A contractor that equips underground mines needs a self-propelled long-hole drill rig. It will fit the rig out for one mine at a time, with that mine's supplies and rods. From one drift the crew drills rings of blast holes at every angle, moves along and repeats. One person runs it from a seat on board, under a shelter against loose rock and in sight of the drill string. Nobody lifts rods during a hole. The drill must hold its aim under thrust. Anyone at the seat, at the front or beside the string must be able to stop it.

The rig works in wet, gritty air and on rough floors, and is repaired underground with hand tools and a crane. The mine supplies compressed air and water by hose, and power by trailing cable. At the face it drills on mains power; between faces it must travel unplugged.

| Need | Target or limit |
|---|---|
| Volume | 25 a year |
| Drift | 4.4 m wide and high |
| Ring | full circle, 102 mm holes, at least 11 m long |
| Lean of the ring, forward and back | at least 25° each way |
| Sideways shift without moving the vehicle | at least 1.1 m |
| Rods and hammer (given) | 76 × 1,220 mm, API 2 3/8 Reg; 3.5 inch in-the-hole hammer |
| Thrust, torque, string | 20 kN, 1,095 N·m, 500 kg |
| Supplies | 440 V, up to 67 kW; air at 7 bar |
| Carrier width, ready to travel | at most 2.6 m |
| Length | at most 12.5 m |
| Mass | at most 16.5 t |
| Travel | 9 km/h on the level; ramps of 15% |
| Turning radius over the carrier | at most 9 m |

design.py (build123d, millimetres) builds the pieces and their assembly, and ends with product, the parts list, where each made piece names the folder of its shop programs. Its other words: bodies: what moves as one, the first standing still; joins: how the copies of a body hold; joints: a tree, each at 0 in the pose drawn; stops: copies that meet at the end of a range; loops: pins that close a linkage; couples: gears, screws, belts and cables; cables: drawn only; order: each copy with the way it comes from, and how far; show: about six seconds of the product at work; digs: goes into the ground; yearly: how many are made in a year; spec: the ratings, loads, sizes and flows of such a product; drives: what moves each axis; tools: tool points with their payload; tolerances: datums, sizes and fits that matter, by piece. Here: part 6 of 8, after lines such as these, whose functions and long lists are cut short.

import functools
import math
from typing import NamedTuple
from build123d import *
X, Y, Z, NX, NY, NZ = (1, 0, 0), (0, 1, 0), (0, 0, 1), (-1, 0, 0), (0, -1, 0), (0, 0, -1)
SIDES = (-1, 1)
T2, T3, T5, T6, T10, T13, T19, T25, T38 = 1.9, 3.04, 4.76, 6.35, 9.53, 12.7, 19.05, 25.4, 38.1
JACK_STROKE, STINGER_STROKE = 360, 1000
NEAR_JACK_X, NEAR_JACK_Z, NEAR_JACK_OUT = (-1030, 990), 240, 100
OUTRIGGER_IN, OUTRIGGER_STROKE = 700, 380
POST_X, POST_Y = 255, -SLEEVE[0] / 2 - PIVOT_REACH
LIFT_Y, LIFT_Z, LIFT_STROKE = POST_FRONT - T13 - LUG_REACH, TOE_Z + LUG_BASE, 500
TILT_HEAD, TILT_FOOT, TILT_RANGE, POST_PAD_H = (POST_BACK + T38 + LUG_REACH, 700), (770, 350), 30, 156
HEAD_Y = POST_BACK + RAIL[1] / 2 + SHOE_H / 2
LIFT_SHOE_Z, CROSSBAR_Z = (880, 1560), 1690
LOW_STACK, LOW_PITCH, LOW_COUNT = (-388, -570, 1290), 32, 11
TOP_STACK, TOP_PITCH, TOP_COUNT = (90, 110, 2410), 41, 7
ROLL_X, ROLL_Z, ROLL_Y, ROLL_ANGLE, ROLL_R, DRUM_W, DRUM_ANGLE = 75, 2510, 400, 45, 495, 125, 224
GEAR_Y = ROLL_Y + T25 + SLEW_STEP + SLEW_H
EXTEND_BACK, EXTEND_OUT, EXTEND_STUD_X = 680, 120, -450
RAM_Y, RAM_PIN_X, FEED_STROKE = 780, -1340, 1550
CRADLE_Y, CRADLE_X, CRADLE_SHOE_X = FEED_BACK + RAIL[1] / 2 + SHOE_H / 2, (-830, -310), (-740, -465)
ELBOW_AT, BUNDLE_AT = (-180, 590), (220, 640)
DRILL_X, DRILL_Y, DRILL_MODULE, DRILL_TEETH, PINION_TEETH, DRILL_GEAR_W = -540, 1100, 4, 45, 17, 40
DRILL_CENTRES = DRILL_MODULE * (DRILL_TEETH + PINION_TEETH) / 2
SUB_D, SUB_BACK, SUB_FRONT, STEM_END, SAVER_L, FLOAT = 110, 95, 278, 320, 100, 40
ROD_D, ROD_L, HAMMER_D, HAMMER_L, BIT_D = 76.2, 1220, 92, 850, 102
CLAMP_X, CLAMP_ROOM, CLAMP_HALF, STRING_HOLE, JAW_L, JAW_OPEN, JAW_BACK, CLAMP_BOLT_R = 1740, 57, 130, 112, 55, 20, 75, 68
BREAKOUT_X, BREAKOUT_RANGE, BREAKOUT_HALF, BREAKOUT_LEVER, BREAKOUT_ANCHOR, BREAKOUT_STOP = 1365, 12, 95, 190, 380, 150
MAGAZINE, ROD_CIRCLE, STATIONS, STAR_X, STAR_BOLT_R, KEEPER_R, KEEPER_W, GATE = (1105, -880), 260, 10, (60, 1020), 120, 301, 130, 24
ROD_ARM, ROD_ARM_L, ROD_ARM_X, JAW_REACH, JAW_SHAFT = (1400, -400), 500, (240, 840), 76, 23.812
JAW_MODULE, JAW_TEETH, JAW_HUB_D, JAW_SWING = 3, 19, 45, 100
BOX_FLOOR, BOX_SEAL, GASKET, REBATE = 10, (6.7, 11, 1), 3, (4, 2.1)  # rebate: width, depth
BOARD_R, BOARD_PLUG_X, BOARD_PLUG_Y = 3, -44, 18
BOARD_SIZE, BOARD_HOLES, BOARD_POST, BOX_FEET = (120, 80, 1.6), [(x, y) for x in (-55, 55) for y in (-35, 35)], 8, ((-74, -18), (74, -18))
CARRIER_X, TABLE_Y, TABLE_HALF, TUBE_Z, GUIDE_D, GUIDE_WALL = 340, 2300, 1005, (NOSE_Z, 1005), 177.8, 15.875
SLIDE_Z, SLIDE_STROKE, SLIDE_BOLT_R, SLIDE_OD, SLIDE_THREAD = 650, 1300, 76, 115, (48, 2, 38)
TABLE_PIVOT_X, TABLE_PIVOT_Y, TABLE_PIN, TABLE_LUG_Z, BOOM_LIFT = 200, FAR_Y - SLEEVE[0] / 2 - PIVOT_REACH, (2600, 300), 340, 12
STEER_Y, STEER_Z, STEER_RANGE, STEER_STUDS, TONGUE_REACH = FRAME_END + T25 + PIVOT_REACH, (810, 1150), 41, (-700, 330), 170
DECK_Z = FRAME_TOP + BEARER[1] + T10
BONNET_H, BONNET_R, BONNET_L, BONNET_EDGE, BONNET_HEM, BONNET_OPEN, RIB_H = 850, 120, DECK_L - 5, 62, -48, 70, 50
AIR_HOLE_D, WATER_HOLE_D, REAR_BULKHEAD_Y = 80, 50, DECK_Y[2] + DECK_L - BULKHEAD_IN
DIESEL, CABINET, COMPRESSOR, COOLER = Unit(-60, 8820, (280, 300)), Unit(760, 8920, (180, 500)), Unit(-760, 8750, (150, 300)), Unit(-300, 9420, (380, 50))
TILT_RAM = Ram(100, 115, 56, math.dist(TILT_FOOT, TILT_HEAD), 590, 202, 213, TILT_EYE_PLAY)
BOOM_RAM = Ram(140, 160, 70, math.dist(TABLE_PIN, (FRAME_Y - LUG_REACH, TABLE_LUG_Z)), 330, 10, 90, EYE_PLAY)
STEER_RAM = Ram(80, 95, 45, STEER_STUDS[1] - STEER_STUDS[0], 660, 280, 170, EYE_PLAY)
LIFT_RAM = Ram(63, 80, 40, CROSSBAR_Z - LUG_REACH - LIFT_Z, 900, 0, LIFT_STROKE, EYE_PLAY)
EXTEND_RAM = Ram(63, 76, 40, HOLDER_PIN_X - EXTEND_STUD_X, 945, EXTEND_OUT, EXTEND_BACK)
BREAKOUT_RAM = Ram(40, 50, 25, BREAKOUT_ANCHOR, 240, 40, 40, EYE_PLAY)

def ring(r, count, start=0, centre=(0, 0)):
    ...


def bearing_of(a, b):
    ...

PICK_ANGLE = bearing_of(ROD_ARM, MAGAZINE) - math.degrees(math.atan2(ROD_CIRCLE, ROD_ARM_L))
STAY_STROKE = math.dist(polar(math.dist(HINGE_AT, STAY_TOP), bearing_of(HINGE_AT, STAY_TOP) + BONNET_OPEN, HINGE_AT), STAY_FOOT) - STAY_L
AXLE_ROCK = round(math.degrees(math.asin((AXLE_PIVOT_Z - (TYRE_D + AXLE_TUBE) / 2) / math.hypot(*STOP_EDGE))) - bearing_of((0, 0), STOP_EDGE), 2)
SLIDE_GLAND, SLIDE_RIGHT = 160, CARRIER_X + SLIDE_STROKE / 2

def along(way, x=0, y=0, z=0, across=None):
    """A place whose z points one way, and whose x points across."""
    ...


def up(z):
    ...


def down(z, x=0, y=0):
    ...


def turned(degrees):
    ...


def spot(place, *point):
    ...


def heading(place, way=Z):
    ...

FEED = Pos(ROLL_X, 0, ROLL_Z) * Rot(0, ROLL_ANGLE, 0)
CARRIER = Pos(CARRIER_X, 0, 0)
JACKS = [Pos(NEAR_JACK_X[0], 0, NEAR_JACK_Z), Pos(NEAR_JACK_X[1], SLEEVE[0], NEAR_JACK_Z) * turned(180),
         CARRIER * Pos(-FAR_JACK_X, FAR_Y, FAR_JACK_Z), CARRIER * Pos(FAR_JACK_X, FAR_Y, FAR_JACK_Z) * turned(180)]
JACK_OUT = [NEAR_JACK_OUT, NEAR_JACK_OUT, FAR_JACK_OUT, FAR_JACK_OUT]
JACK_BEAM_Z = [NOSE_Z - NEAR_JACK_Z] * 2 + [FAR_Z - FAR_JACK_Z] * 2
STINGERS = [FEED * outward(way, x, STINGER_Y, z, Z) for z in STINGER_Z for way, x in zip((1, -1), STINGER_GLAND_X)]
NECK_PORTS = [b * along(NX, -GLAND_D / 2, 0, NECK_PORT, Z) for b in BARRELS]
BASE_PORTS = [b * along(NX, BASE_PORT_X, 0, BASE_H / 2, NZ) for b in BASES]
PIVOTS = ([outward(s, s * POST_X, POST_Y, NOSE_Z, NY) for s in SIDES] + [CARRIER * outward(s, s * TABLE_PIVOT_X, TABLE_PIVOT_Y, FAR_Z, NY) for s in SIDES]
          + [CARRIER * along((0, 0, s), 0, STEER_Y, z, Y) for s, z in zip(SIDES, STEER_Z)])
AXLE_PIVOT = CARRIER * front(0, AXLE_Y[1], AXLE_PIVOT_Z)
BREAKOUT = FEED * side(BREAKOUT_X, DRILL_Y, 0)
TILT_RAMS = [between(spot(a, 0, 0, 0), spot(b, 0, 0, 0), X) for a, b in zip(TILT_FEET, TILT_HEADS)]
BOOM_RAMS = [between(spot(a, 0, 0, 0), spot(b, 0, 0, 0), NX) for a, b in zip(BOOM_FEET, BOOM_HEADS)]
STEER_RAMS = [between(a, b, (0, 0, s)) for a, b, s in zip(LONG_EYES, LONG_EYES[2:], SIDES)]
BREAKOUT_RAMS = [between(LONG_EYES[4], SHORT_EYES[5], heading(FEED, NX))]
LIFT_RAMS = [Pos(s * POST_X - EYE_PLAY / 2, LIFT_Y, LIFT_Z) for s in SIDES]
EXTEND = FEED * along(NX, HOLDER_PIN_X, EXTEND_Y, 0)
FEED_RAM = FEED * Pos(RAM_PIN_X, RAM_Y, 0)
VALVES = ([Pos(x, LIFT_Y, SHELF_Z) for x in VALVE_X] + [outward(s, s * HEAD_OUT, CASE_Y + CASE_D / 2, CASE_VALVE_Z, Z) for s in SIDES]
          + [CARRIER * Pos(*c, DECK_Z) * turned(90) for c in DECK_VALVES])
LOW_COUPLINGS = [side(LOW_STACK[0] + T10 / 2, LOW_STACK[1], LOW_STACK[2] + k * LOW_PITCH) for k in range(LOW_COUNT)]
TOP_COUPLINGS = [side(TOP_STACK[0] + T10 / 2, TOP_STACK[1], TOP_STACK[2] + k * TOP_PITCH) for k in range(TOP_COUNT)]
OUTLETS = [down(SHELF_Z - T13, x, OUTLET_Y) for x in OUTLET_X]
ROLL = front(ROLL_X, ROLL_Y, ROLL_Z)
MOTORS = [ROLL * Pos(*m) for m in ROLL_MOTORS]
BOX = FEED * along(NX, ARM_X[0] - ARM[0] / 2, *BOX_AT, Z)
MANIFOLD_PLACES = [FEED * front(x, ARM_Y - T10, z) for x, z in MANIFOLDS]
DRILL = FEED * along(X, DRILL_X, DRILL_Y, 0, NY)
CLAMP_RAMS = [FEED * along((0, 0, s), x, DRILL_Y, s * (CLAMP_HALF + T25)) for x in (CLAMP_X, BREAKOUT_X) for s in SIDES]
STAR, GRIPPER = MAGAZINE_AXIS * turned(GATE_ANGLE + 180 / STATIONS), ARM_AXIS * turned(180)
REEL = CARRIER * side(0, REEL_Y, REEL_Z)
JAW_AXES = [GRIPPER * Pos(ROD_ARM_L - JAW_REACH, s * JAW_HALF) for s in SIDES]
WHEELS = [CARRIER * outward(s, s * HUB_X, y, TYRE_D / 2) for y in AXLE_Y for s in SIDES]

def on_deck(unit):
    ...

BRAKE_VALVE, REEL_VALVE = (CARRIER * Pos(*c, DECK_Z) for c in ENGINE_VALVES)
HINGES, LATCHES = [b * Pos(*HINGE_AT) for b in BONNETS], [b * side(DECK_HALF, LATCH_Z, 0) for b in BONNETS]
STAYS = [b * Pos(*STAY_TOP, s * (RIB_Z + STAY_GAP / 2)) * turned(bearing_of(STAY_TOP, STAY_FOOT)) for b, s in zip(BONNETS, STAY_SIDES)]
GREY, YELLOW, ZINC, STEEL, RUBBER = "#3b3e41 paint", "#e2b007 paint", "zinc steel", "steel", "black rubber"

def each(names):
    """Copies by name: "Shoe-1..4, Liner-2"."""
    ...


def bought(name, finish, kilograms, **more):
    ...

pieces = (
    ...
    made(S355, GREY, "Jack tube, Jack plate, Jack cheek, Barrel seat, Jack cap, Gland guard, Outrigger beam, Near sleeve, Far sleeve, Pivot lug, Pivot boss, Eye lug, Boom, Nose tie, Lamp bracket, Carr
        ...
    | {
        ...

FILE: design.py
        "Trailing cable": bought("trailing cable 3 x 35 + 16 mm2, 100 m", RUBBER, 240, material="rubber CR"),  # its turns are drawn as one ring
        "Pump set": bought("motor 55 kW 440 V, IEC 250M, with load-sensing piston pump 100 cm3", "#35506b paint", 480),
        "Water booster": bought("water booster pump 440 V 4 kW", "#35506b paint", 65),
        "Diesel": bought("diesel engine 80 kW with 24 V starter, run solenoid, fuel tank, CAN-controlled hydrostatic pump and auxiliary pump 60 l/min", GREY, 520),
        "Switch cabinet": bought("switch cabinet 440 V: main switch, fuses, earth-fault relay, star-delta starter, compressor contactor interlocked with it, safety relay, 24 V 40 A supply, batteries", "light grey paint", 210),
        "Compressor": bought("air pack: filter, spring-shut 24 V valve and lubricator DN50 for the mine's air, with a service compressor 440 V 7.5 kW", "#35506b paint", 120),
        "Oil cooler": bought("oil cooler with fan 24 V 200 W", "black paint", 45, material="aluminium"),
        "Console": bought("operator console with controller, joysticks and stop button, 24 V 60 W", "black plastic", 40),
        "Seat": bought("suspension seat", "black plastic", 35),
    })

bodies = {
    "front frame": each("Far sleeve-1, Far outrigger barrel-1..2, Pivot lug-5..12, Pivot pin-3..6, Pivot nut-3..6, Eye lug-13..16, Eye pin-7..8, Long stud-1..2, Short stud-1..2, Pin nut-7..8, "
                        "Stud nut-1..2, Stud nut-6..7, Work lamp-3..4, Work lamp lens-3..4, Valve bank-5..6, Valve screw-9..12, Front plate-1, Front rail-1..2, Frame gusset-1..2, Hinge plate-1, "
                        "Hinge shelf-1..4, Hinge gusset-1..2, Earth lug-1, Earth bolt-1, Axle pad-1..2, Front axle-1, Axle bolt-1..4, Bearer-1..2, Driver deck-1, Pillar-1..4, Roof-1, Dash-1, Step-1, "
                        "Roof rail-1..2, Roof beam-1..3, Lamp nut-3..4, Console-1, Seat-1, Unit bolt-25..32, Unit nut-25..32"),
    "near left outrigger": each("Gland cap-1, Guide bush-1, Barrel neck-1, Barrel base-1, Jack tube-1, Rod seal-1, Bush seal-1, Rod wiper-1, Port elbow-1, Lock valve-1, Barrel clamp-1..2, Clamp screw-1..4, "
                                "Outrigger beam-1, Jack plate-1, Jack cheek-1..2, Barrel seat-1..4, Jack cap-1, Gland guard-1, Gland guard bolt-1..2, Near outrigger rod-1, Beam bolt-1, Outrigger nut-3"),
    "near right outrigger": each("Gland cap-2, Guide bush-2, Barrel neck-2, Barrel base-2, Jack tube-2, Rod seal-2, Bush seal-2, Rod wiper-2, Port elbow-2, Lock valve-2, Barrel clamp-3..4, Clamp screw-5..8, "
                                 "Outrigger beam-2, Jack plate-2, Jack cheek-3..4, Barrel seat-5..8, Jack cap-2, Gland guard-2, Gland guard bolt-3..4, Near outrigger rod-2, Beam bolt-2, Outrigger nut-4"),
    "far left outrigger": each("Gland cap-3, Guide bush-3, Barrel neck-3, Barrel base-3, Jack tube-3, Rod seal-3, Bush seal-3, Rod wiper-3, Port elbow-3, Lock valve-3, Barrel clamp-5..6, "
                               "Clamp screw-9..12, Outrigger beam-3, Jack plate-3, Jack cheek-5..6, Barrel seat-9..12, Jack cap-3, Gland guard-3, Gland guard bolt-5..6, Far outrigger rod-1, Short stud-3, Stud nut-8"),
    "far right outrigger": each("Gland cap-4, Guide bush-4, Barrel neck-4, Barrel base-4, Jack tube-4, Rod seal-4, Bush seal-4, Rod wiper-4, Port elbow-4, Lock valve-4, Barrel clamp-7..8, "
                                "Clamp screw-13..16, Outrigger beam-4, Jack plate-4, Jack cheek-7..8, Barrel seat-13..16, Jack cap-4, Gland guard-4, Gland guard bolt-7..8, Far outrigger rod-2, Short stud-4, Stud nut-9"),
    "feed": each("Stinger cap-1..4, Guide bush-5..8, Stinger neck-1..4, Stinger base-1..4, Stinger tube-1..4, Rod seal-5..8, Bush seal-5..8, Rod wiper-5..8, Port elbow-5..8, Lock valve-5..8, "
                 "Stinger clamp-1..6, Stinger shell-1..2, Clamp screw-17..40, Tail pin-1, Short stud-5, Pin nut-13, Stud nut-10, Extension rod-1, Feed boom-1..2, Near rail-1..2, "
                 "Far rail-1..2, Tail plate-1, Tail lug-1..2, Feed tie-1..5, Stud tie-1, Nose plate-1, Feed rod-1, Short arm-1..4, Box arm-1, Middle arm-1, Long arm-1..2, Clamp pad-1..6, "
                 "Shell pad-1..2, Thrust block-1..4, Stinger strut-1..2, Port plate-1, Valve plate-1, Valve rib-1, Accumulator-1, Manifold-1..2, Manifold screw-1..4, Fin base-1, Front fin-1, "
                 "Rear fin-1, Clamp wall-1..2, Clamp side-1..2, Clamp barrel-1..2, Clamp barrel screw-1..8, Driver box-1, Driver lid-1, Lid gasket-1, Driver board-1, Board spacer-1..4, "
                 "Board screw-1..4, Lid screw-1..4, Box washer-1..2, Driver box screw-1..2, Cable gland-1..2, Drive end-1, Journal end-1, Journal end bolt-1..3, Rod keeper-1..2, "
                 "Journal-1..2, Journal bolt-1..4, Magazine motor-1, Rod arm actuator-1, Drive screw-1..8, Rod stop-1, Jaw guide-1..4, Guide sleeve-1, Guide screw-1..4, "
                 "Breakout stand-1, Trunnion boss-1, Trunnion bush-1, Grease nipple-12, Long stud-5, Stud nut-5, Stop box-2, Stop button-2"),
    "near left jack": each("Piston-1, Piston seal-1, Jack rod-1, Foot-1, Foot rib-1..4, Piston washer-1, Rod end screw-1, Foot screw-1"),
    "near right jack": each("Piston-2, Piston seal-2, Jack rod-2, Foot-2, Foot rib-5..8, Piston washer-2, Rod end screw-2, Foot screw-2"),
    "far left jack": each("Piston-3, Piston seal-3, Jack rod-3, Foot-3, Foot rib-9..12, Piston washer-3, Rod end screw-3, Foot screw-3"),
    "far right jack": each("Piston-4, Piston seal-4, Jack rod-4, Foot-4, Foot rib-13..16, Piston washer-4, Rod end screw-4, Foot screw-4"),
    "left rear stinger": each("Piston-5, Piston seal-5, Stinger rod-1, Stinger tip-1, Piston washer-5, Rod end screw-5, Rod end screw-9"),
    "left front stinger": each("Piston-6, Piston seal-6, Stinger rod-2, Stinger tip-2, Piston washer-6, Rod end screw-6, Rod end screw-10"),
    "right rear stinger": each("Piston-7, Piston seal-7, Stinger rod-3, Stinger tip-3, Piston washer-7, Rod end screw-7, Rod end screw-11"),
    "right front stinger": each("Piston-8, Piston seal-8, Stinger rod-4, Stinger tip-4, Piston washer-8, Rod end screw-8, Rod end screw-12"),
    "boom": each("Near sleeve-1..2, Near outrigger barrel-1..2, Sleeve bolt-1..2, Outrigger nut-1..2, Pivot lug-1..4, Pivot pin-1..2, Pivot nut-1..2, Boom-1..2, Fork beam-1..2, Fork leg-1..2, "
                 "Fork tie-1..2, Hose staple-1..8, Tilt anchor-1..4, Eye pin-11..12, Pin nut-11..12, Tube wiper-1..8, Grease nipple-8..11, "
                 "Nose tie-1..2, Nose cover-1, Nose cover bolt-1..2, Lamp bracket-1..2, Red lamp-1..2, Carriage plate-1..2, Carriage web-1, Carriage boss-1..4, Carriage bush-1..4, "
                 "Slide barrel-1, Slide barrel screw-1..4"),
    "column": each("Pivot boss-1..2, Grease nipple-1..2, Pivot bush-1..4, Eye lug-1..4, Eye lug-9..12, Eye pin-1..2, Eye pin-5..6, Pin nut-1..2, Pin nut-5..6, Post-1..2, Post foot-1..4, "
                   "Toe plate-1..2, Lift rail-1..2, Column plate-1, Column tie-1, Lamp shelf-1, Cylinder guard-1..4, Cylinder guard bolt-1..8, Guard reflector-1..2, Work lamp-1..2, "
                   "Work lamp lens-1..2, Stop box-1, Stop button-1, Inclinometer-1, Lift barrel-1..2, Eye shim-1..2, Post pad-1..2, Tee block-1, Lamp nut-1..2"),
    "table": each("Pivot boss-3..4, Grease nipple-3..4, Pivot bush-5..8, Eye pin-9..10, Pin nut-9..10, Slide nut-1, Slide rod-1, Guide tube-1..2, Tube plug-1..4, Left table cheek-1, "
                  "Right table cheek-1, Table beam-1, Table flange-1..2, Table arm-1..4, Plug bolt-1..16, Table bolt-1..20, Stop box-3..4, Stop button-3..4"),
    "rear frame": each("Pivot boss-5..6, Grease nipple-5..6, Pivot bush-9..12, Long stud-3..4, Stud nut-3..4, Slip ring-1, Reel motor-1, Drive screw-9..16, Reel stand-1..2, Rear rail-1..2, "
                       "Hinge plate-2, Hinge shelf-5..8, Hinge gusset-3..4, Hinge tongue-1..4, Earth lug-2..3, Earth bolt-2..3, Axle hanger-1..2, Axle stop-1..2, Pivot pin-7, Pivot nut-7, Bumper-1, "
                       "Bearer-3..5, Pump deck-1, Engine deck-1, Bulkhead-1..2, Air grommet-1, Water grommet-1, Spine-1, Fixed leaf-1..4, Bonnet bolt-1..12, Gas spring stud-5..8, "
                       "Gas spring bolt-5..8, Latch base-1..4, Tank floor-1, Tank shell-1, Tank end-1..2, Tank baffle-1, Tank boss-1..4, Hatch ring-1, Hatch gasket-1, Hatch-1, Hatch bolt-1..8, "
                       "Sight glass-1, Return filter-1, Suction cock-1, Drain plug-1, Tank bolt-1..4, Pump set-1, Water booster-1, Diesel-1, Brake valve-1, Reel valve-1, Engine valve screw-1..4, "
                       "Switch cabinet-1, Compressor-1, Oil cooler-1, Unit bolt-1..24, Unit nut-1..24, Unit nut-33..36"),
    "rear axle": each("Rear axle-1"),
    **{f"bonnet {k}": each(f"Bonnet-{k}, Bonnet rib-{2 * k - 1}..{2 * k}, Moving leaf-{k}, Gas spring stud-{k}, Gas spring bolt-{k}") for k in range(1, 5)},
    **{f"{part.lower()} {k}": [f"{part}-{k}"] for part in ("Gas spring tube", "Gas spring rod", "Latch lever") for k in range(1, 5)},
    "cradle": each("Grease nipple-7, Shoe-9..12, Liner-9..12, Shoe screw-17..24, Feed barrel-1, Cradle-1, Cradle bolt-1..12, Housing dowel-1..2, Air elbow-1, Bundle clamp-1, Gear housing-1, Gear cover-1, "
                   "Gear cover screw-1..6, Gear cover pin-1..2, Bearing shim-1, Bearing cup-1..2, Lip seal-1..2, Drill motor-1, Drill motor screw-1..3, Swivel body-1"),
    "head": each("Eye lug-5..8, Eye pin-3..4, Pin nut-3..4, Shoe-1..4, Liner-1..4, Shoe screw-1..8, Lift rod-1..2, Eye shim-3..4, Head plate-1, Left head side-1, Right head side-1, "
                 "Crossbar-1, Valve shelf-1, Valve bank-1..4, Valve screw-1..8, Cover wrap-1, Cover front-1, Cover reflector-1..2, Case wrap-1..2, Case end-1..4, Cover bolt-1..12, "
                 "Guard hoop-1..2, Low stack plate-1, Top stack plate-1, Hose coupling-1..23, Neck cheek-1..2, Neck deck-1, Roll plate-1, Gear guard-1, Hood-1, Hood lip-1, Slew inner ring-1, "
                 "Slew inner screw-1..12, Roll motor-1..2, Roll motor screw-1..24, Roll encoder-1, Lower gear guard-1, Pinion guard-1..2, Pinion cap-1..2, Hood horn-1, Hose clip-1, "
                 "Stack tab-1..2, Stack tab bolt-1..4"),
    "holder": each("Holder pin-1, Pin nut-14, Shoe-5..8, Liner-5..8, Shoe screw-9..16, Slew outer ring-1, Slew outer screw-1..12, Ring gear-1, Encoder magnet-1, Holder hub-1, Holder truss-1, "
                   "Holder web-1, Pin boss-1, Extension barrel-1, Pull ring-1, Gear dowel-1..2, Gear shield-1"),
    "tilt barrel 1": each("Tilt barrel-1"),
    "tilt barrel 2": each("Tilt barrel-2"),
    "tilt rod 1": each("Tilt rod-1"),
    "tilt rod 2": each("Tilt rod-2"),
    "boom barrel 1": each("Boom barrel-1"),
    "boom barrel 2": each("Boom barrel-2"),
    "boom rod 1": each("Boom rod-1"),
    "boom rod 2": each("Boom rod-2"),
    "roll pinion 1": each("Roll motor shaft-1"),
    "roll pinion 2": each("Roll motor shaft-2"),
    **{f"clamp jaw {k}": each(f"Clamp rod-{k}, Clamp jaw-{k}, Clamp jaw screw-{k}") for k in range(1, 5)},
    "breakout": each("Breakout face-1, Breakout lever-1, Trunnion-1, Trunnion nut-1, Short stud-6, Stud nut-11, Jaw guide-5..8, Clamp side-3..4, Clamp barrel-3..4, Clamp barrel screw-9..16"),
    "breakout barrel 1": each("Breakout barrel-1"),
    "breakout rod 1": each("Breakout rod-1"),
    "spindle": each("Spindle-1, Spindle key-1, Spindle gear-1, Bearing cone-1..2, Swivel stem-1, Shock sub-1, Dog screw-1..2"),
    "string": each("Shock sub stem-1, Saver sub-1, Starter rod-1, Hammer-1"),
    "drill pinion": each("Drill motor shaft-1, Drill pinion-1"),
    "magazine": each("Drill rod-1..10, Spool-1, Spool bush-1, Magazine motor shaft-1, Spool pin-1, Star hub-1..2, Star wheel-1..2, Star sleeve-1..6, Star bolt-1..6"),
    "rod arm": each("Spool-2, Spool bush-2, Rod arm actuator shaft-1, Spool pin-2, Gripper arm-1..2, Gripper actuator-1, Gripper actuator screw-1..2"),
    "reel": each("Reel spool-1, Slip ring shaft-1, Slip ring screw-1, Cable cleat-1, Cleat bolt-1, Reel motor shaft-1, Spool pin-3, Reel flange-1..2, Reel core-1, Trailing cable-1"),
    "driving jaws": each("Driving jaw shaft-1, Gripper jaw-1..2, Jaw gear-1, Jaw pin-1..3, Jaw drive pin-1, Gripper actuator hub-1"),
    "idle jaws": each("Idle jaw shaft-1, Gripper jaw-3..4, Jaw gear-2, Jaw pin-4..6"),
    "steering barrel 1": each("Steering barrel-1"),
    "steering barrel 2": each("Steering barrel-2"),
    "steering rod 1": each("Steering rod-1"),
    "steering rod 2": each("Steering rod-2"),
    "front left wheel": each("Wheel hub-1, Rim-1, Tyre-1, Wheel bolt-1..8"),
    "front right wheel": each("Wheel hub-2, Rim-2, Tyre-2, Wheel bolt-9..16"),
    "rear left wheel": each("Wheel hub-3, Rim-3, Tyre-3, Wheel bolt-17..24"),
    "rear right wheel": each("Wheel hub-4, Rim-4, Tyre-4, Wheel bolt-25..32"),
}

# MAG fillet welds: each piece, and what it is welded to when it goes into the jig
WELDS = {
    "Front rail-1": "Front plate-1", "Front rail-2": "Front plate-1", "Frame gusset-1": "Front plate-1, Front rail-1", "Frame gusset-2": "Front plate-1, Front rail-2",
    "Hinge plate-1": "Front rail-1..2", "Hinge gusset-1": "Front rail-1, Hinge plate-1", "Hinge gusset-2": "Front rail-2, Hinge plate-1",
    "Hinge shelf-1": "Hinge plate-1, Hinge gusset-1..2", "Hinge shelf-2": "Hinge plate-1, Hinge gusset-1..2", "Hinge shelf-3": "Hinge plate-1, Hinge gusset-1..2",
    "Hinge shelf-4": "Hinge plate-1, Hinge gusset-1..2", "Far sleeve-1": "Front plate-1", "Pivot lug-5": "Far sleeve-1", "Pivot lug-6": "Far sleeve-1", "Pivot lug-7": "Far sleeve-1",
    "Pivot lug-8": "Far sleeve-1", "Pivot lug-9": "Hinge plate-1", "Pivot lug-10": "Hinge plate-1", "Pivot lug-11": "Hinge plate-1", "Pivot lug-12": "Hinge plate-1",
    "Eye lug-13": "Front plate-1", "Eye lug-14": "Front plate-1", "Eye lug-15": "Front plate-1", "Eye lug-16": "Front plate-1", "Long stud-1": "Front rail-1", "Long stud-2": "Front rail-2",
    "Short stud-1": "Far sleeve-1", "Short stud-2": "Far sleeve-1", "Axle pad-1": "Front rail-1", "Axle pad-2": "Front rail-2", "Bearer-1": "Front rail-1..2", "Bearer-2": "Front rail-1..2",
    "Driver deck-1": "Bearer-1..2", "Pillar-1": "Driver deck-1", "Pillar-2": "Driver deck-1", "Pillar-3": "Driver deck-1", "Pillar-4": "Driver deck-1",
    "Dash-1": "Driver deck-1, Pillar-1..2", "Step-1": "Driver deck-1", "Roof-1": "Pillar-1..4, Roof rail-1..2, Roof beam-1..3", "Hinge tongue-1": "Hinge plate-2", "Hinge tongue-2": "Hinge plate-2",
    "Hinge tongue-3": "Hinge plate-2", "Hinge tongue-4": "Hinge plate-2", "Pivot boss-5": "Hinge tongue-1..2", "Pivot boss-6": "Hinge tongue-3..4", "Rear rail-1": "Hinge plate-2",
    "Rear rail-2": "Hinge plate-2", "Hinge gusset-3": "Hinge plate-2, Rear rail-1", "Hinge gusset-4": "Hinge plate-2, Rear rail-2", "Hinge shelf-5": "Hinge plate-2, Hinge gusset-3..4",
    "Hinge shelf-6": "Hinge plate-2, Hinge gusset-3..4", "Hinge shelf-7": "Hinge plate-2, Hinge gusset-3..4", "Hinge shelf-8": "Hinge plate-2, Hinge gusset-3..4",
    "Long stud-3": "Rear rail-1", "Long stud-4": "Rear rail-2", "Axle stop-1": "Rear rail-1", "Axle stop-2": "Rear rail-2", "Bearer-3": "Rear rail-1..2", "Bearer-4": "Rear rail-1..2",
    "Bearer-5": "Rear rail-1..2", "Pump deck-1": "Bearer-3..4", "Engine deck-1": "Bearer-4..5, Pump deck-1", "Bulkhead-1": "Pump deck-1", "Spine-1": "Bulkhead-1",
    "Bulkhead-2": "Engine deck-1, Spine-1", "Reel stand-1": "Rear rail-1", "Reel stand-2": "Rear rail-2", "Tank end-1": "Tank shell-1", "Tank end-2": "Tank shell-1",
    "Tank floor-1": "Tank shell-1, Tank end-1..2, Tank baffle-1", "Tank boss-1": "Tank shell-1", "Tank boss-2": "Tank end-1", "Tank boss-3": "Tank end-2", "Reel flange-1": "Reel spool-1",
    "Reel core-1": "Reel flange-1", "Reel flange-2": "Reel spool-1, Reel core-1", "Jack plate-3": "Outrigger beam-3", "Jack cheek-5": "Outrigger beam-3, Jack plate-3",
    "Jack cheek-6": "Outrigger beam-3, Jack plate-3", "Jack cap-3": "Jack plate-3, Jack cheek-5..6", "Short stud-3": "Jack cheek-5", "Barrel neck-3": "Jack tube-3",
    "Barrel base-3": "Jack tube-3", "Foot rib-9": "Foot-3", "Foot rib-10": "Foot-3", "Foot rib-11": "Foot-3", "Foot rib-12": "Foot-3", "Jack plate-4": "Outrigger beam-4",
    "Jack cheek-7": "Outrigger beam-4, Jack plate-4", "Jack cheek-8": "Outrigger beam-4, Jack plate-4", "Jack cap-4": "Jack plate-4, Jack cheek-7..8", "Short stud-4": "Jack cheek-8",
    "Barrel neck-4": "Jack tube-4", "Barrel base-4": "Jack tube-4", "Foot rib-13": "Foot-4", "Foot rib-14": "Foot-4", "Foot rib-15": "Foot-4", "Foot rib-16": "Foot-4",
    "Near sleeve-2": "Near sleeve-1", "Boom-1": "Near sleeve-2", "Nose tie-1": "Near sleeve-1..2, Boom-1", "Nose tie-2": "Near sleeve-1..2, Boom-1", "Pivot lug-1": "Near sleeve-1",
    "Pivot lug-2": "Near sleeve-1", "Pivot lug-3": "Near sleeve-1", "Pivot lug-4": "Near sleeve-1", "Lamp bracket-1": "Pivot lug-2", "Lamp bracket-2": "Pivot lug-4",
    "Carriage plate-1": "Boom-2", "Carriage plate-2": "Boom-2", "Carriage web-1": "Boom-2, Carriage plate-1..2",
    "Carriage boss-1": "Carriage plate-1", "Carriage boss-2": "Carriage plate-1", "Carriage boss-3": "Carriage plate-2", "Carriage boss-4": "Carriage plate-2",
    "Tube plug-1": "Guide tube-1", "Tube plug-2": "Guide tube-1", "Tube plug-3": "Guide tube-2", "Tube plug-4": "Guide tube-2", "Table flange-1": "Table beam-1",
    "Table flange-2": "Table beam-1", "Table arm-1": "Table beam-1", "Table arm-2": "Table beam-1", "Table arm-3": "Table beam-1", "Table arm-4": "Table beam-1",
    "Pivot boss-3": "Table arm-1..2", "Pivot boss-4": "Table arm-3..4", "Jack plate-1": "Outrigger beam-1", "Jack cheek-1": "Outrigger beam-1, Jack plate-1",
    "Jack cheek-2": "Outrigger beam-1, Jack plate-1", "Jack cap-1": "Jack plate-1, Jack cheek-1..2", "Barrel neck-1": "Jack tube-1", "Barrel base-1": "Jack tube-1", "Foot rib-1": "Foot-1",
    "Foot rib-2": "Foot-1", "Foot rib-3": "Foot-1", "Foot rib-4": "Foot-1", "Jack plate-2": "Outrigger beam-2", "Jack cheek-3": "Outrigger beam-2, Jack plate-2",
    "Jack cheek-4": "Outrigger beam-2, Jack plate-2", "Jack cap-2": "Jack plate-2, Jack cheek-3..4", "Barrel neck-2": "Jack tube-2", "Barrel base-2": "Jack tube-2", "Foot rib-5": "Foot-2",
    "Foot rib-6": "Foot-2", "Foot rib-7": "Foot-2", "Foot rib-8": "Foot-2", "Post foot-1": "Post-1", "Post foot-2": "Post-1", "Pivot boss-1": "Post foot-1..2",
    "Toe plate-1": "Post foot-1..2", "Eye lug-1": "Toe plate-1", "Eye lug-2": "Toe plate-1", "Post pad-1": "Post-1", "Eye lug-9": "Post pad-1", "Eye lug-10": "Post pad-1", "Lift rail-1": "Post-1",
    "Column plate-1": "Post-1", "Column tie-1": "Post-1", "Post-2": "Column plate-1, Column tie-1", "Post foot-3": "Post-2", "Post foot-4": "Post-2", "Pivot boss-2": "Post foot-3..4",
    "Toe plate-2": "Post foot-3..4", "Eye lug-3": "Toe plate-2", "Eye lug-4": "Toe plate-2", "Post pad-2": "Post-2", "Eye lug-11": "Post pad-2", "Eye lug-12": "Post pad-2", "Lift rail-2": "Post-2",
    "Lamp shelf-1": "Column plate-1", "Cylinder guard-2": "Cylinder guard-1", "Cylinder guard-4": "Cylinder guard-3", "Neck cheek-1": "Head plate-1", "Neck cheek-2": "Head plate-1",
    "Neck deck-1": "Neck cheek-1..2", "Top stack plate-1": "Neck deck-1", "Roll plate-1": "Neck cheek-1..2", "Gear guard-1": "Roll plate-1", "Hood-1": "Roll plate-1",
    "Hood lip-1": "Hood-1", "Left head side-1": "Head plate-1", "Crossbar-1": "Left head side-1", "Right head side-1": "Head plate-1, Crossbar-1", "Eye lug-5": "Crossbar-1",
    "Eye lug-6": "Crossbar-1", "Eye lug-7": "Crossbar-1", "Eye lug-8": "Crossbar-1", "Valve shelf-1": "Crossbar-1", "Low stack plate-1": "Left head side-1",
    "Guard hoop-1": "Left head side-1", "Guard hoop-2": "Right head side-1", "Feed tie-1": "Feed boom-1", "Feed tie-2": "Feed boom-1", "Feed tie-3": "Feed boom-1",
    "Feed tie-4": "Feed boom-1", "Feed tie-5": "Feed boom-1", "Stud tie-1": "Feed boom-1", "Feed boom-2": "Feed tie-1..5, Stud tie-1", "Near rail-1": "Feed boom-1",
    "Near rail-2": "Feed boom-2", "Far rail-1": "Feed boom-1", "Far rail-2": "Feed boom-2", "Tail lug-1": "Feed boom-1..2", "Tail plate-1": "Feed boom-1..2, Tail lug-1",
    "Tail lug-2": "Tail plate-1", "Nose plate-1": "Feed boom-1..2", "Short stud-5": "Stud tie-1", "Short arm-1": "Feed boom-2", "Short arm-2": "Feed boom-2", "Short arm-3": "Feed boom-2",
    "Short arm-4": "Feed boom-2", "Box arm-1": "Feed boom-1", "Middle arm-1": "Feed boom-1", "Long arm-1": "Feed boom-1", "Long arm-2": "Feed boom-1", "Clamp pad-1": "Long arm-1",
    "Clamp pad-2": "Middle arm-1", "Clamp pad-3": "Short arm-2", "Clamp pad-4": "Short arm-3", "Clamp pad-5": "Short arm-1", "Clamp pad-6": "Short arm-4",
    "Shell pad-1": "Box arm-1, Clamp pad-1", "Shell pad-2": "Long arm-2, Clamp pad-2", "Thrust block-1": "Clamp pad-1", "Thrust block-2": "Clamp pad-2", "Thrust block-3": "Clamp pad-3",
    "Thrust block-4": "Clamp pad-4", "Stinger strut-1": "Thrust block-1..2", "Stinger strut-2": "Thrust block-3..4", "Port plate-1": "Box arm-1", "Valve plate-1": "Long arm-1",
    "Valve rib-1": "Valve plate-1", "Fin base-1": "Short arm-4", "Front fin-1": "Fin base-1", "Rear fin-1": "Fin base-1", "Drive end-1": "Long arm-1", "Rod keeper-1": "Drive end-1",
    "Clamp wall-1": "Feed boom-1..2", "Clamp wall-2": "Feed boom-1..2", "Clamp side-1": "Clamp wall-1..2", "Clamp side-2": "Clamp wall-1..2", "Star hub-1": "Spool-1",
    "Star hub-2": "Spool-1", "Gripper arm-1": "Spool-2", "Gripper arm-2": "Spool-2", "Rod keeper-2": "Journal end-1", "Stinger neck-1": "Stinger tube-1", "Stinger base-1": "Stinger tube-1",
    "Stinger neck-2": "Stinger tube-2", "Stinger base-2": "Stinger tube-2", "Stinger neck-3": "Stinger tube-3", "Stinger base-3": "Stinger tube-3", "Stinger neck-4": "Stinger tube-4",
    "Stinger base-4": "Stinger tube-4", "Holder hub-1": "Holder truss-1", "Holder web-1": "Holder truss-1", "Pin boss-1": "Holder web-1, Holder truss-1", "Case end-1": "Case wrap-1",
    "Case end-2": "Case wrap-1", "Case end-3": "Case wrap-2", "Case end-4": "Case wrap-2", "Cover front-1": "Cover wrap-1",
    "Fork beam-1": "Boom-1", "Fork leg-1": "Fork beam-1", "Fork leg-2": "Fork beam-1", "Fork beam-2": "Fork leg-1..2", "Boom-2": "Fork beam-2", "Fork tie-1": "Fork beam-2, Boom-2",
    "Fork tie-2": "Fork beam-2, Boom-2", **{f"Tilt anchor-{k}": "Fork beam-1" for k in range(1, 5)}, **{f"Hose staple-{k}": f"Fork beam-{(k + 3) // 4}" for k in range(1, 9)},
    "Roof rail-1": "Pillar-1, Pillar-3", "Roof rail-2": "Pillar-2, Pillar-4", "Roof beam-1": "Pillar-1..2", "Roof beam-2": "Roof rail-1..2", "Roof beam-3": "Pillar-3..4",
    "Axle hanger-1": "Rear rail-1..2", "Axle hanger-2": "Rear rail-1..2", "Bumper-1": "Rear rail-1..2", "Tank baffle-1": "Tank end-1", "Tank boss-4": "Tank shell-1", "Hatch ring-1": "Tank shell-1",
    **{f"Bonnet-{k}": f"Bonnet rib-{2 * k - 1}..{2 * k}, Moving leaf-{k}" for k in range(1, 5)},
    "Lower gear guard-1": "Roll plate-1", "Pinion guard-1": "Roll plate-1", "Pinion guard-2": "Roll plate-1", "Pinion cap-1": "Pinion guard-1", "Pinion cap-2": "Pinion guard-2",
    "Hood horn-1": "Hood-1", "Stack tab-1": "Low stack plate-1", "Stack tab-2": "Top stack plate-1", "Gear shield-1": "Holder hub-1, Holder truss-1", "Rod stop-1": "Rod keeper-1",
    "Breakout stand-1": "Feed boom-1..2", "Trunnion boss-1": "Breakout stand-1", "Long stud-5": "Breakout stand-1", "Trunnion-1": "Breakout lever-1", "Short stud-6": "Breakout lever-1",
    **{f"Jaw guide-{k}": "Clamp wall-1..2" if k < 5 else "Breakout lever-1, Breakout face-1" for k in range(1, 9)},
    "Clamp side-3": "Breakout lever-1, Breakout face-1", "Clamp side-4": "Breakout lever-1, Breakout face-1",
    **{f"Barrel seat-{k + 1}": f"Jack plate-{k // 4 + 1}, Jack cheek-{k // 4 * 2 + k % 2 + 1}" for k in range(16)},
}
GLUED = {
    "Spool-1": "Spool bush-1", "Spool-2": "Spool bush-2", "Driver box-1": "Lid gasket-1", "Cylinder guard-2": "Guard reflector-1",
    "Cover front-1": "Cover reflector-1..2", "Cylinder guard-4": "Guard reflector-2",
}
PRESSED = {
    "Spool-1": "Spool pin-1", "Spool-2": "Spool pin-2", "Reel spool-1": "Spool pin-3", "Gear housing-1": "Gear cover pin-1..2, Housing dowel-1..2, Bearing cup-2, Lip seal-2",
    "Carriage boss-1": "Carriage bush-1", "Carriage boss-2": "Carriage bush-2", "Carriage boss-3": "Carriage bush-3", "Carriage boss-4": "Carriage bush-4",
    "Ring gear-1": "Gear dowel-1..2", "Spindle-1": "Bearing cone-1..2, Spindle gear-1, Spindle key-1", "Gear cover-1": "Bearing cup-1, Lip seal-1",
    "Trunnion boss-1": "Trunnion bush-1", "Jaw gear-1": "Jaw pin-1", "Gripper jaw-1": "Jaw pin-2", "Gripper jaw-2": "Jaw pin-3", "Jaw gear-2": "Jaw pin-4", "Gripper jaw-3": "Jaw pin-5",
    "Gripper jaw-4": "Jaw pin-6", "Driving jaw shaft-1": "Jaw drive pin-1, Gripper actuator hub-1", "Drill motor shaft-1": "Drill pinion-1", "Pivot boss-5": "Pivot bush-9..10",
    "Pivot boss-6": "Pivot bush-11..12", "Pivot boss-3": "Pivot bush-5..6", "Pivot boss-4": "Pivot bush-7..8", "Gland cap-1": "Rod wiper-1", "Gland cap-2": "Rod wiper-2",
    "Pivot boss-1": "Pivot bush-1..2", "Pivot boss-2": "Pivot bush-3..4", "Stinger cap-1": "Rod wiper-5", "Stinger cap-2": "Rod wiper-6", "Stinger cap-3": "Rod wiper-7",
    "Stinger cap-4": "Rod wiper-8", "Gland cap-3": "Rod wiper-3", "Gland cap-4": "Rod wiper-4", **{f"Carriage bush-{k}": f"Tube wiper-{2 * k - 1}..{2 * k}" for k in range(1, 5)},
}
CLAMPED = {
    "Stinger tube-1": "Stinger shell-1, Stinger clamp-1", "Stinger tube-2": "Stinger shell-2, Stinger clamp-2", "Stinger tube-3": "Stinger clamp-3, Stinger clamp-5",
    "Stinger tube-4": "Stinger clamp-4, Stinger clamp-6", "Star wheel-1": "Drill rod-1..10", "Star wheel-2": "Drill rod-1..10", "Jack tube-1": "Barrel clamp-1..2",
    "Jack tube-2": "Barrel clamp-3..4", "Jack tube-3": "Barrel clamp-5..6", "Jack tube-4": "Barrel clamp-7..8",
}
joins = [[piece, other, how] for how, table in (("weld", WELDS), ("glue", GLUED), ("press", PRESSED), ("clamp", CLAMPED))
         for piece, others in table.items() for other in each(others)]

FEED_WAY = heading(FEED, X)
NOSE, TAIL, RIGHT, LEFT = (heading(FEED, way) for way in (X, NX, Z, NZ))


def hinge(name, on, moves, place, span=None, way=None):
    return {"name": name, "type": "hinge", "on": on, "moves": moves, "at": spot(place, 0, 0, 0), "axis": way or heading(place)} | ({"range": span} if span else {})


def slide(name, on, moves, place, way, span):
    return {"name": name, "type": "slide", "on": on, "moves": moves, "at": spot(place, 0, 0, 0), "axis": way, "range": span}


def drive(joint, fixed, moving, rated, peak, speed, brake=True):
    """The brake is a counterbalance valve, a lock valve or a spring brake: it holds when the oil is off."""
    return {"joint": joint, "by": [fixed, moving], "rated": rated, "peak": peak, "speed": speed, "brake": brake}


CORNERS = ["near left", "near right", "far left", "far right"]
STINGER_NAMES = ["left rear stinger", "left front stinger", "right rear stinger", "right front stinger"]
WHEEL_NAMES = ["front left wheel", "front right wheel", "rear left wheel", "rear right wheel"]
OUTRIGGER_OUT = [abs(x) - OUTRIGGER_IN for x in NEAR_JACK_X] + [OUTRIGGER_STROKE] * 2
SWINGING = [("steering", "front frame", "rear frame", STEER_RAM, STEER_RAMS), ("boom", "front frame", "table", BOOM_RAM, BOOM_RAMS), ("tilt", "boom", "column", TILT_RAM, TILT_RAMS),
            ("breakout", "feed", "breakout", BREAKOUT_RAM, BREAKOUT_RAMS)]
TO_MAGAZINE, TO_DRILL = (PICK_ANGLE - 180) % 360, bearing_of(ROD_ARM, (DRILL_Y, 0)) - 180

slides = [  # each with the two copies that meet when it is in, and when it is out
    *((slide(f"{c} outrigger", "boom" if k < 2 else "front frame", f"{c} outrigger", j * up(z), heading(j, NX), [-out, OUTRIGGER_STROKE - out]),
       *[[f"{c.split()[0].title()} outrigger {part}-{k % 2 + 1}" for part in ("barrel", "rod")]] * 2) for k, (c, j, z, out) in enumerate(zip(CORNERS, JACKS, JACK_BEAM_Z, OUTRIGGER_OUT))),
    *((slide(f"{c} jack", f"{c} outrigger", f"{c} jack", j, NZ, [-out, JACK_STROKE - out]), [f"Barrel base-{k}", f"Piston-{k}"], [f"Guide bush-{k}", f"Piston-{k}"])
      for k, (c, j, out) in enumerate(zip(CORNERS, JACKS, JACK_OUT), 1)),
    (slide("side slide", "table", "boom", Pos(0, TABLE_Y, SLIDE_Z), X, [SLIDE_RIGHT - SLIDE_STROKE, SLIDE_RIGHT]), *[["Slide barrel-1", "Slide rod-1"]] * 2),
    (slide("head lift", "column", "head", Pos(0, HEAD_Y, LIFT_SHOE_Z[0]), Z, [0, LIFT_STROKE]), *[["Lift barrel-1", "Lift rod-1"]] * 2),
    (slide("feed extension", "holder", "feed", EXTEND, FEED_WAY, [-EXTEND_BACK, EXTEND_OUT]), *[["Extension barrel-1", "Extension rod-1"]] * 2),
    (slide("drill feed", "feed", "cradle", FEED_RAM, FEED_WAY, [0, FEED_STROKE]), *[["Feed barrel-1", "Feed rod-1"]] * 2),
    *((slide(name, "feed", name, s, heading(s, NZ), [0, STINGER_STROKE]), [f"Stinger base-{k}", f"Piston-{k + 4}"], [f"Guide bush-{k + 4}", f"Piston-{k + 4}"])
      for k, (name, s) in enumerate(zip(STINGER_NAMES, STINGERS), 1)),
    *((slide(f"clamp jaw {k}", "feed" if k < 3 else "breakout", f"clamp jaw {k}", r, heading(r, NZ), [0, JAW_OPEN]) | {"after": {"drill feed": ROD_L}},
       [f"Clamp barrel-{k}", f"Clamp rod-{k}"], [f"Clamp jaw-{k}", "Starter rod-1"]) for k, r in enumerate(CLAMP_RAMS, 1)),
    (slide("float", "spindle", "string", DRILL * up(STEM_END), FEED_WAY, [-FLOAT, 0]) | {"holds_by": "load"}, *[["Shock sub-1", "Shock sub stem-1"]] * 2),
    *((slide(f"gas spring {k}", f"gas spring tube {k}", f"gas spring rod {k}", s, heading(s, X), [0, STAY_STROKE]), *[[f"Gas spring tube-{k}", f"Gas spring rod-{k}"]] * 2) for k, s in enumerate(STAYS, 1)),
]

joints = [
    hinge("steering", "front frame", "rear frame", PIVOTS[5], [-STEER_RANGE, STEER_RANGE]),
    hinge("rear axle", "rear frame", "rear axle", AXLE_PIVOT, [-AXLE_ROCK, AXLE_ROCK]) | {"holds_by": "load"},  # it follows the ground
    *(hinge(name, on, name, w, way=X) for name, on, w in zip(WHEEL_NAMES, ["front frame"] * 2 + ["rear axle"] * 2, WHEELS)),
    *(hinge(f"latch {k}", "rear frame", f"latch lever {k}", p) | {"holds_by": [f"Latch base-{k}", f"Latch lever-{k}"]} for k, p in enumerate(LATCHES, 1)),
    *(hinge(f"bonnet {k}", "rear frame", f"bonnet {k}", p, [0, BONNET_OPEN]) | {"after": {f"latch {k}": 90}, "holds_by": [f"Gas spring tube-{k}", f"Gas spring rod-{k}"]} for k, p in enumerate(HINGES, 1)),
    *(hinge(f"gas spring tube {k}", f"bonnet {k}", f"gas spring tube {k}", p) for k, p in enumerate(STAYS, 1)),
    hinge("cable reel", "rear frame", "reel", REEL),
    hinge("boom lift", "front frame", "table", PIVOTS[2], [0, BOOM_LIFT]),
    hinge("tilt", "boom", "column", PIVOTS[0], [-TILT_RANGE, TILT_RANGE]) | {"after": {"feed extension": -EXTEND_BACK, "head lift": LIFT_STROKE}},  # to clear the carriage
    hinge("feed roll", "head", "holder", ROLL * up(ROLL_Y - GEAR_Y), [-180 - ROLL_ANGLE, 180 - ROLL_ANGLE], Y),
    *(hinge(f"roll pinion {k}", "head", f"roll pinion {k}", m, way=Y) for k, m in enumerate(MOTORS, 1)),
    hinge("spindle", "cradle", "spindle", DRILL),
    hinge("drill pinion", "cradle", "drill pinion", DRILL * Pos(DRILL_CENTRES, 0)),
    hinge("breakout", "feed", "breakout", BREAKOUT, [-BREAKOUT_RANGE, BREAKOUT_RANGE]),
    hinge("magazine", "feed", "magazine", STAR),
    hinge("rod arm", "feed", "rod arm", GRIPPER, [round(TO_DRILL, 1), round(TO_MAGAZINE, 1)]) | {"after": {"magazine": 180 / STATIONS, "gripper": -JAW_SWING}},
    hinge("gripper", "rod arm", "driving jaws", JAW_AXES[0] * up(ROD_ARM_X[0]), [-JAW_SWING, 3]),  # it meets a rod at 0
    hinge("idle jaws", "rod arm", "idle jaws", JAW_AXES[1] * up(ROD_ARM_X[0])),
    *(joint for joint, _, _ in slides),
    *(hinge(f"{name} barrel {k}", on, f"{name} barrel {k}", r, way=heading(r, X)) for name, on, _, _, rams in SWINGING for k, r in enumerate(rams, 1)),
    *(slide(f"{name} rod {k}", f"{name} barrel {k}", f"{name} rod {k}", r, heading(r), [-ram.back, ram.out]) for name, _, _, ram, rams in SWINGING for k, r in enumerate(rams, 1)),
]

# Rated at 210 bar and peak at 250, each at its shortest lever; jacks, stingers and drill feed run on reduced pressure.
# Steering, boom lift, tilt, head lift and feed roll have two cylinders or motors in parallel: one is named, and the figures are for both
drives = [
    drive("steering", "Steering barrel-1", "Steering rod-1", 43000, 51000, 10),
    *(drive(name, f"{name.split()[0].title()} axle-1", f"Wheel hub-{k + 1}", 6000, 8000, 290) for k, name in enumerate(WHEEL_NAMES)),
    drive("cable reel", "Reel motor-1", "Reel motor shaft-1", 600, 700, 180),
    drive("boom lift", "Boom barrel-1", "Boom rod-1", 226000, 269000, 3),
    drive("side slide", "Slide barrel-1", "Slide rod-1", 99000, 118000, 80),
    drive("tilt", "Tilt barrel-1", "Tilt rod-1", 105000, 125000, 4),  # pushing, against the weight of the head
    drive("head lift", "Lift barrel-1", "Lift rod-1", 130000, 155000, 60),
    drive("feed roll", "Roll motor-1", "Roll motor shaft-1", 31000, 37000, 9),  # through 145 : 22
    drive("feed extension", "Extension barrel-1", "Extension rod-1", 39000, 46000, 100),
    drive("drill feed", "Feed barrel-1", "Feed rod-1", 20000, 30000, 900),  # regenerative on the way out
    drive("spindle", "Drill motor-1", "Drill motor shaft-1", 1095, 1300, 1080, brake=False),
    drive("magazine", "Magazine motor-1", "Magazine motor shaft-1", 900, 1050, 30),
    drive("rod arm", "Rod arm actuator-1", "Rod arm actuator shaft-1", 600, 700, 30),
    drive("gripper", "Gripper actuator-1", "Gripper actuator hub-1", 200, 240, 90),
    *(drive(f"clamp jaw {k}", f"Clamp barrel-{k}", f"Clamp rod-{k}", 105000, 125000, 40) for k in range(1, 5)),
    drive("breakout", "Breakout barrel-1", "Breakout rod-1", 3000, 3550, 20),  # pulling
    *(drive(joint["name"], *pair, 24000, 29000, 80) for joint, pair, _ in slides[:4]),
    *(drive(f"{c} jack", f"Jack tube-{k}", f"Piston-{k}", 100000, 130000, 50) for k, c in enumerate(CORNERS, 1)),
    *(drive(name, f"Stinger tube-{k}", f"Piston-{k + 4}", 30000, 40000, 100) for k, name in enumerate(STINGER_NAMES, 1)),
]

BLUE_HOSE, WRAP = "#3d6f86 rubber", "#46484a plastic"


def hose(d, *route, finish=RUBBER):
    """A body's name, then the stops on that body: points, or places whose z the hose follows out of a port."""
    stops = []
    for item in route:
        if isinstance(item, str):
            body = item
        else:
            stops.append((body, item))
    points = [stop.position if isinstance(stop, Location) else Vector(stop) for _, stop in stops]
    chords = [(b - a).normalized() for a, b in zip(points, points[1:])]
    ways = [a + b for a, b in zip(chords[:1] + chords, chords + chords[-1:])]
    ways = [Vector(heading(stop)) * math.copysign(1, way.dot(Vector(heading(stop))) if 0 < k < len(ways) - 1 else -k or 1) if isinstance(stop, Location) else way.normalized()
            for k, ((_, stop), way) in enumerate(zip(stops, ways))]
    return {"d": d, "finish": finish, "through": [[body, [round(v, 1) for v in point], [round(v, 3) for v in way]] for (body, _), point, way in zip(stops, points, ways)]}

def twin(d, starts, ends, *route, apart=Z):
    """Two hoses side by side, from two ports to two ports."""
    return [hose(d, route[0], start, *(beside(stop, Vector(apart) * (s * 0.55 * d)) for stop in route[1:]), end) for s, start, end in zip(SIDES, starts, ends)]


def beside(stop, shift):
    return stop if isinstance(stop, str) else Pos(shift) * stop if isinstance(stop, Location) else Vector(stop) + shift


def bow(point, way):
    """A stop that the hose passes in a given direction: two of them give a span its slack."""
    return Location(Plane(point, z_dir=way))


def strap(d, point, way):
    """A tie round a bundle."""
    centre = bow(point, way)
    return hose(12, "head", *(centre * turned(45 * k) * along(Y, d / 2 + 4) for k in range(8)), centre * along(NY, d / 2 + 4), finish=BLUE_HOSE)


def wrapped(d, *route):
    """A bundle of hoses, and the spiral guard that is wound round it."""
    core = hose(d, *route)
    line = Edge.make_spline([point for _, point, _ in core["through"]], [way for _, _, way in core["through"]])
    steps, rib, across, turns = round(10 * line.length / d), round(0.6 * d), Vector(1, 2, 3), []
    for k in range(steps + 1):
        way = line % (k / steps)
        across = (across - way * across.dot(way)).normalized().rotate(Axis((0, 0, 0), way), 90)
        turns.append(line @ (k / steps) + across * (0.26 * d))
    return [hose(d, route[0], *(line @ (k / steps) for k in (*range(0, steps - 3, 8), steps))), hose(rib, route[0], *turns, finish=WRAP)]


def on_feed(x, y, z):
    return spot(FEED, x, y, z)


def mouth(point, way, count, r):
    """Where the hoses of a bundle leave its guard."""
    return [along(way, *point, across=tuple(Vector(way).cross(Vector(Y) if abs(way[1]) < 0.9 else Vector(X)))) * Pos(*c) for c in ring(r, count)]


def elbows(barrel):
    return [p[barrel] * along(X, 40, 0, 22) for p in (NECK_PORTS, BASE_PORTS)]


def ram_ports(ram, place):
    return [place * along(Y, 0, ram.od / 2 + 14, z) for z in (100, ram.end - 45)]


def bank_ports(bank, section, s):
    return [VALVES[bank] * along((0, s, 0), 40 * section - 100, 55 * s, z) for z in (45, 80)]


def through_bulkhead(hole):
    return CARRIER * along(Y, hole[0], REAR_BULKHEAD_Y - 2, DECK_Z + hole[1])


def two(place, apart=20):
    return [place * Pos(s * apart, 0) for s in SIDES]


def block_ports(manifold, way, at):
    return two(MANIFOLD_PLACES[manifold] * along(way, *((25 * way[0], at, 21) if way[0] else (at, 50 * way[1], 21)), across=Z), 9)


LEFT_MOUTHS, RIGHT_MOUTHS, SLEEVE_ENDS = ((-660, -580, 1160), (-520, 120, 2350)), ((655, 130, 2215), (940, 500, 2420)), ((-50, -610, 1370), (290, -610, 1235))
TRUNK, BOOM_TRUNK = ((CARRIER_X, 7000, 1440), (CARRIER_X, 3900, 1100)), ((0, 1900, 660), (0, 130, 1280))
NOSE_TRUNK, COLUMN_TRUNK, DECK_TRUNK, COIL_R = (0, 500, 510), (0, POST_Y, 730), (-690, 5300, 1350), 330
COIL = [bow((BOOM_TRUNK[1][0] - COIL_R + x, BOOM_TRUNK[1][1] + 25 * (8 - k), BOOM_TRUNK[1][2] + z), (-z, -30, x)) for k, (x, z) in enumerate(ring(COIL_R, 8))]
LIFT_PORTS = [two(r * along(NY, 0, -30, LIFT_RAM.length - 55), 10) for r in LIFT_RAMS]
EXTEND_PORTS = [EXTEND * along((0, s, 0), 0, s * 30, EXTEND_RAM.length - 55) for s in SIDES]
ROUND_THE_BOOM = [on_feed(*p) for p in ((-340, 630, -675), (-290, 570, -560), (-300, 640, -420), (-400, 688, -335), (-650, 690, -315), (-930, 690, -315), (-1050, 655, -270), (-1070, 648, -160), (-960, 675, -85),
                                        (-700, 675, -70))]
ENGINE, AISLE_X = on_deck(DIESEL), CARRIER_X + 330
CROSSING = (on_feed(-560, 830, 540), on_feed(-810, 820, -620))
AIR_ELBOW, BUNDLE_CLAMP = (FEED * along(Y, x, CRADLE_Y + T19, z) for x, z in (ELBOW_AT, BUNDLE_AT))
CABINET_SIDE = [on_deck(CABINET) * along(NX, -150, y, z) for y, z in ((480, 150), (-480, 620), (-400, 690), (-480, 400), (400, 560), (-480, 250), (-150, 100),
                                                                      (-250, 300), (-200, 420), (-40, 220), (140, 220), (-340, 690))]
BRAKE_PORTS, REEL_PORTS = ([v * along((0, s, 0), 0, s * 50, 21) for s in SIDES] + [v * along(NX, -25, 0, 21), v * up(42)] for v in (BRAKE_VALVE, REEL_VALVE))
BOARD_PLUGS = [BOX * along(NX, BOARD_PLUG_X, y, BOX_FLOOR + BOARD_POST + 6) for y in (BOARD_PLUG_Y, -BOARD_PLUG_Y)]

# Supply rails
#   440 V three-phase, 125 A: mine supply, trailing cable, cleat and hollow spool of the reel, slip ring, main switch and fuses in the cabinet. Contactors there feed the pump motor
#     (55 kW, 90 A, 3 x 35 mm2), the compressor (13 A, 2.5 mm2) and the water booster (7.5 A, 1.5 mm2).
#     An interlock keeps the compressor's contactor open while the pump motor runs.
#   24 V, 40 A: supply and batteries in the cabinet, charged by the diesel's alternator when the rig trams. It feeds the starter (70 mm2, back by the engine's earth lead),
#     the cooler fan (8 A), the console with the controller, the lamps (7 A, switched at the console), and the 24 V + CAN line in the trunk (4 mm2)
#     to six valve banks (2.5 A each), the sensors and the driver board on the feed (2 A).
#   24 V behind the safety relay: the diesel's fuel solenoid and the stroke coils of its pump (5 A, with CAN from the console), brake valve, reel valve and air valve (1.2 A each),
#     and the coils of all other valves.
#   5 V, 0.1 A: regulator on the driver board, for its controller and CAN transceiver.
#   Earth: the trailing cable's fourth core ends in the cabinet, and goes on in each motor's cable, to a lug on the engine deck, and by a strap over the steering hinge.
#   Oil, 250 bar, 170 l/min, limited to 55 kW: pump set. The diesel has a closed-circuit pump for the axles, and an auxiliary pump of 60 l/min that feeds the trunk through
#     a check valve: steering, boom, jacks and reel work off the mains too. Both draw from the suction cock and return through the cooler.
#   Air, 7 bar, and water come from the mine's lines; they go through air pack and booster, the blue hose and the swivel, down the string to the hammer.
# Drives
#   Banks 5 and 6 on the driver's deck: steering, boom lift, side slide, tilt, outriggers and jacks. Banks 1 to 4 on the head: head lift, feed roll, drill feed, rotation.
#   Driver board, 16 outputs of 0.8 A, two at a time, through the two solenoid blocks on the feed: two each for extension, magazine and rod arm; two send the oil one way
#     or the other, and eight choose where it goes: four stingers, two clamps, breakout, gripper.
#   On the CAN line: inclinometer, roll encoder, magazine encoder, the rod arm's angle, the spindle's speed, and the strokes of side slide, head lift, extension and drill feed.
#     From these the controller takes depth and rod-change positions, and keeps the feed off the boom: near plumb it is extended only with the head lifted,
#     and a stinger that points at the boom stays in.
#   Lines that run together are drawn as one trunk or bundle, and branch from it without their fittings
#   The wheel brakes are held off by the diesel's charge oil, through the brake valve, which dumps it when its coil is dead. The other brakes are held off by oil from
#     their motor's own lines, and load-holding valves shut with the oil off.
#   The stop buttons on column, breakout, table and console lie in series on the safety relay in the cabinet. It drops the contactors, stops the diesel, centres its pump,
#     sets the wheel brakes, and shuts off reel, air and all valves.
cables = [
    # the head: right valve bank, lower bulkhead, left bundle, upper bulkhead, right bundle
    *(hose(19, "head", VALVES[3] * along(Y, 20 * k - 100, 55, 45 + 20 * (k % 2)), (470, -450, 1050 + 28 * k), (440, -570, 1065 + 25 * k), p) for k, p in enumerate(mouth(SLEEVE_ENDS[1], (0.93, 0, -0.37), LOW_COUNT, 36))),
    *wrapped(105, "head", SLEEVE_ENDS[0], (115, -610, 1295), SLEEVE_ENDS[1]),
    *(hose(20, "head", c * up(66), p) for c, p in zip(LOW_COUPLINGS, sorted(mouth(SLEEVE_ENDS[0], (-0.9, 0, 0.44), LOW_COUNT, 36), key=lambda p: p.position.Z))),
    *(hose(20, "head", c * down(-76), (-560 - 9 * k, -575 - 12 * (k % 3 - 1), 1265 + 27 * k), p) for k, (c, p) in enumerate(zip(LOW_COUPLINGS, sorted(mouth(LEFT_MOUTHS[0], Z, LOW_COUNT, 44), key=lambda p: -p.position.X)))),
    *wrapped(125, "head", LEFT_MOUTHS[0], (-670, -700, 930), (-745, -495, 820), (-790, -290, 885), (-780, -110, 1130), (-700, 0, 1495), (-640, 60, 1835), (-580, 110, 2165), LEFT_MOUTHS[1]),
    *(hose(25, "head", c * down(-76), (-330, 110 + 14 * (k % 3 - 1), 2400 + 19 * k), p) for k, (c, p) in enumerate(zip(TOP_COUPLINGS, sorted(mouth(LEFT_MOUTHS[1], (0.4, 0, 0.92), TOP_COUNT, 42), key=lambda p: -p.position.X)))),
    *(hose(25, "head", c * up(66), (500 + 6 * k, 115 + 14 * (k % 3 - 1), 2355 + 15 * k), p) for k, (c, p) in enumerate(zip(TOP_COUPLINGS, sorted(mouth(RIGHT_MOUTHS[0], (-0.3, 0, 0.95), TOP_COUNT, 42), key=lambda p: p.position.X)))),
    *wrapped(130, "head", RIGHT_MOUTHS[0], (745, 150, 1895), (845, 190, 1560), (930, 240, 1270), (1020, 300, 1020), (1125, 350, 960), (1245, 445, 1085), (1300, 450, 1430), (1240, 475, 1800), (1095, 490, 2160), RIGHT_MOUTHS[1]),
    # the head: links between the banks, lift, roll motors and encoder
    *(hose(24, "head", VALVES[k // 2 > 0] * along(NY, (-60, 20, -60, 20, 60)[k], -55, 45), OUTLETS[k] * down(-76)) for k in range(5)),
    hose(24, "head", OUTLETS[0] * up(66), (-150, -545, 1560), (-70, -530, 1400), (-110, -560, 1170), (-260, -580, 1090), (-400, -570, 1130), (-470, -460, 1220), bank_ports(2, 4, -1)[0]),
    hose(24, "head", OUTLETS[1] * up(66), (-60, -540, 1580), (-20, -520, 1400), (-90, -585, 1140), (-260, -605, 1050), (-420, -590, 1090), (-470, -460, 1180), bank_ports(2, 3, -1)[0]),
    hose(34, "head", OUTLETS[2] * up(66), (90, -530, 1480), (20, -520, 1250), (-120, -560, 1020), (-280, -580, 940), (-430, -570, 990), (-470, -460, 1090), bank_ports(2, 1, -1)[0]),
    hose(34, "head", OUTLETS[3] * up(66), (160, -520, 1480), (70, -500, 1220), (-100, -600, 1060), (-270, -630, 1000), (-440, -600, 1040), (-470, -460, 1135), bank_ports(2, 2, -1)[0]),
    hose(40, "head", OUTLETS[4] * up(66), (210, -530, 1480), (200, -520, 1250), (330, -590, 1090), (435, -550, 1005), (475, -420, 965), VALVES[3] * along(NX, -119, 20, 60)),
    *twin(28, two(VALVES[0] * along(X, 119, -10, 40)), two(VALVES[3] * along(NX, -119, -20, 85), 15), "head", (45, -310, 1790), (-10, -265, 1665), (-85, -480, 1610), (40, -620, 1620), (330, -640, 1520), (475, -625, 1335),
          (500, -590, 1050), (465, -450, 980), (495, -330, 970), "head", apart=(0.7, 0, 0.7)),
    *wrapped(64, "head", (-240, -610, 1755), (-80, -615, 1735), (50, -600, 1660), (60, -560, 1520)),
    # the lift cylinders take their oil through the rods, which rise with the head
    *(line for k, s in enumerate(SIDES) for line in twin(12, bank_ports(k, 4 - 3 * k, 1), LIFT_PORTS[k], "head", (s * 110, -290, 1790), (s * 110, -310, 1660), (s * 150, -450, 1570), (s * 220, -510, 1550), apart=X)),
    hose(7, "head", VALVES[0] * Pos(60, 0, 165), (-80, -300, 1960), (-75, -285, 1700), (-120, -380, 1560), LIFT_RAMS[0] * along(X, 23, 0, LIFT_RAM.length - 55)),
    *twin(20, bank_ports(0, 5, 1), two(MOTORS[1] * turned(-135) * along(X, 52, 0, 340, Z)), "head", (-70, -220, 1960), (-60, -60, 2040), (-200, 130, 2010), (-400, 110, 2040), "head"),
    *twin(20, bank_ports(1, 0, 1), two(MOTORS[0] * turned(-45) * along(X, 52, 0, 340, Z)), "head", (65, -220, 1960), (65, -60, 2040), (355, 130, 2010), (550, 110, 2040), "head"),
    hose(7, "head", ROLL * up(35), (60, 280, 2400), (30, 230, 2200), (0, 0, 2100), (0, -200, 2060), VALVES[1] * Pos(-100, 0, 165)),
    hose(8, "head", VALVES[0] * Pos(100, 0, 165), (0, -413, 2010), VALVES[1] * Pos(-60, 0, 165)),
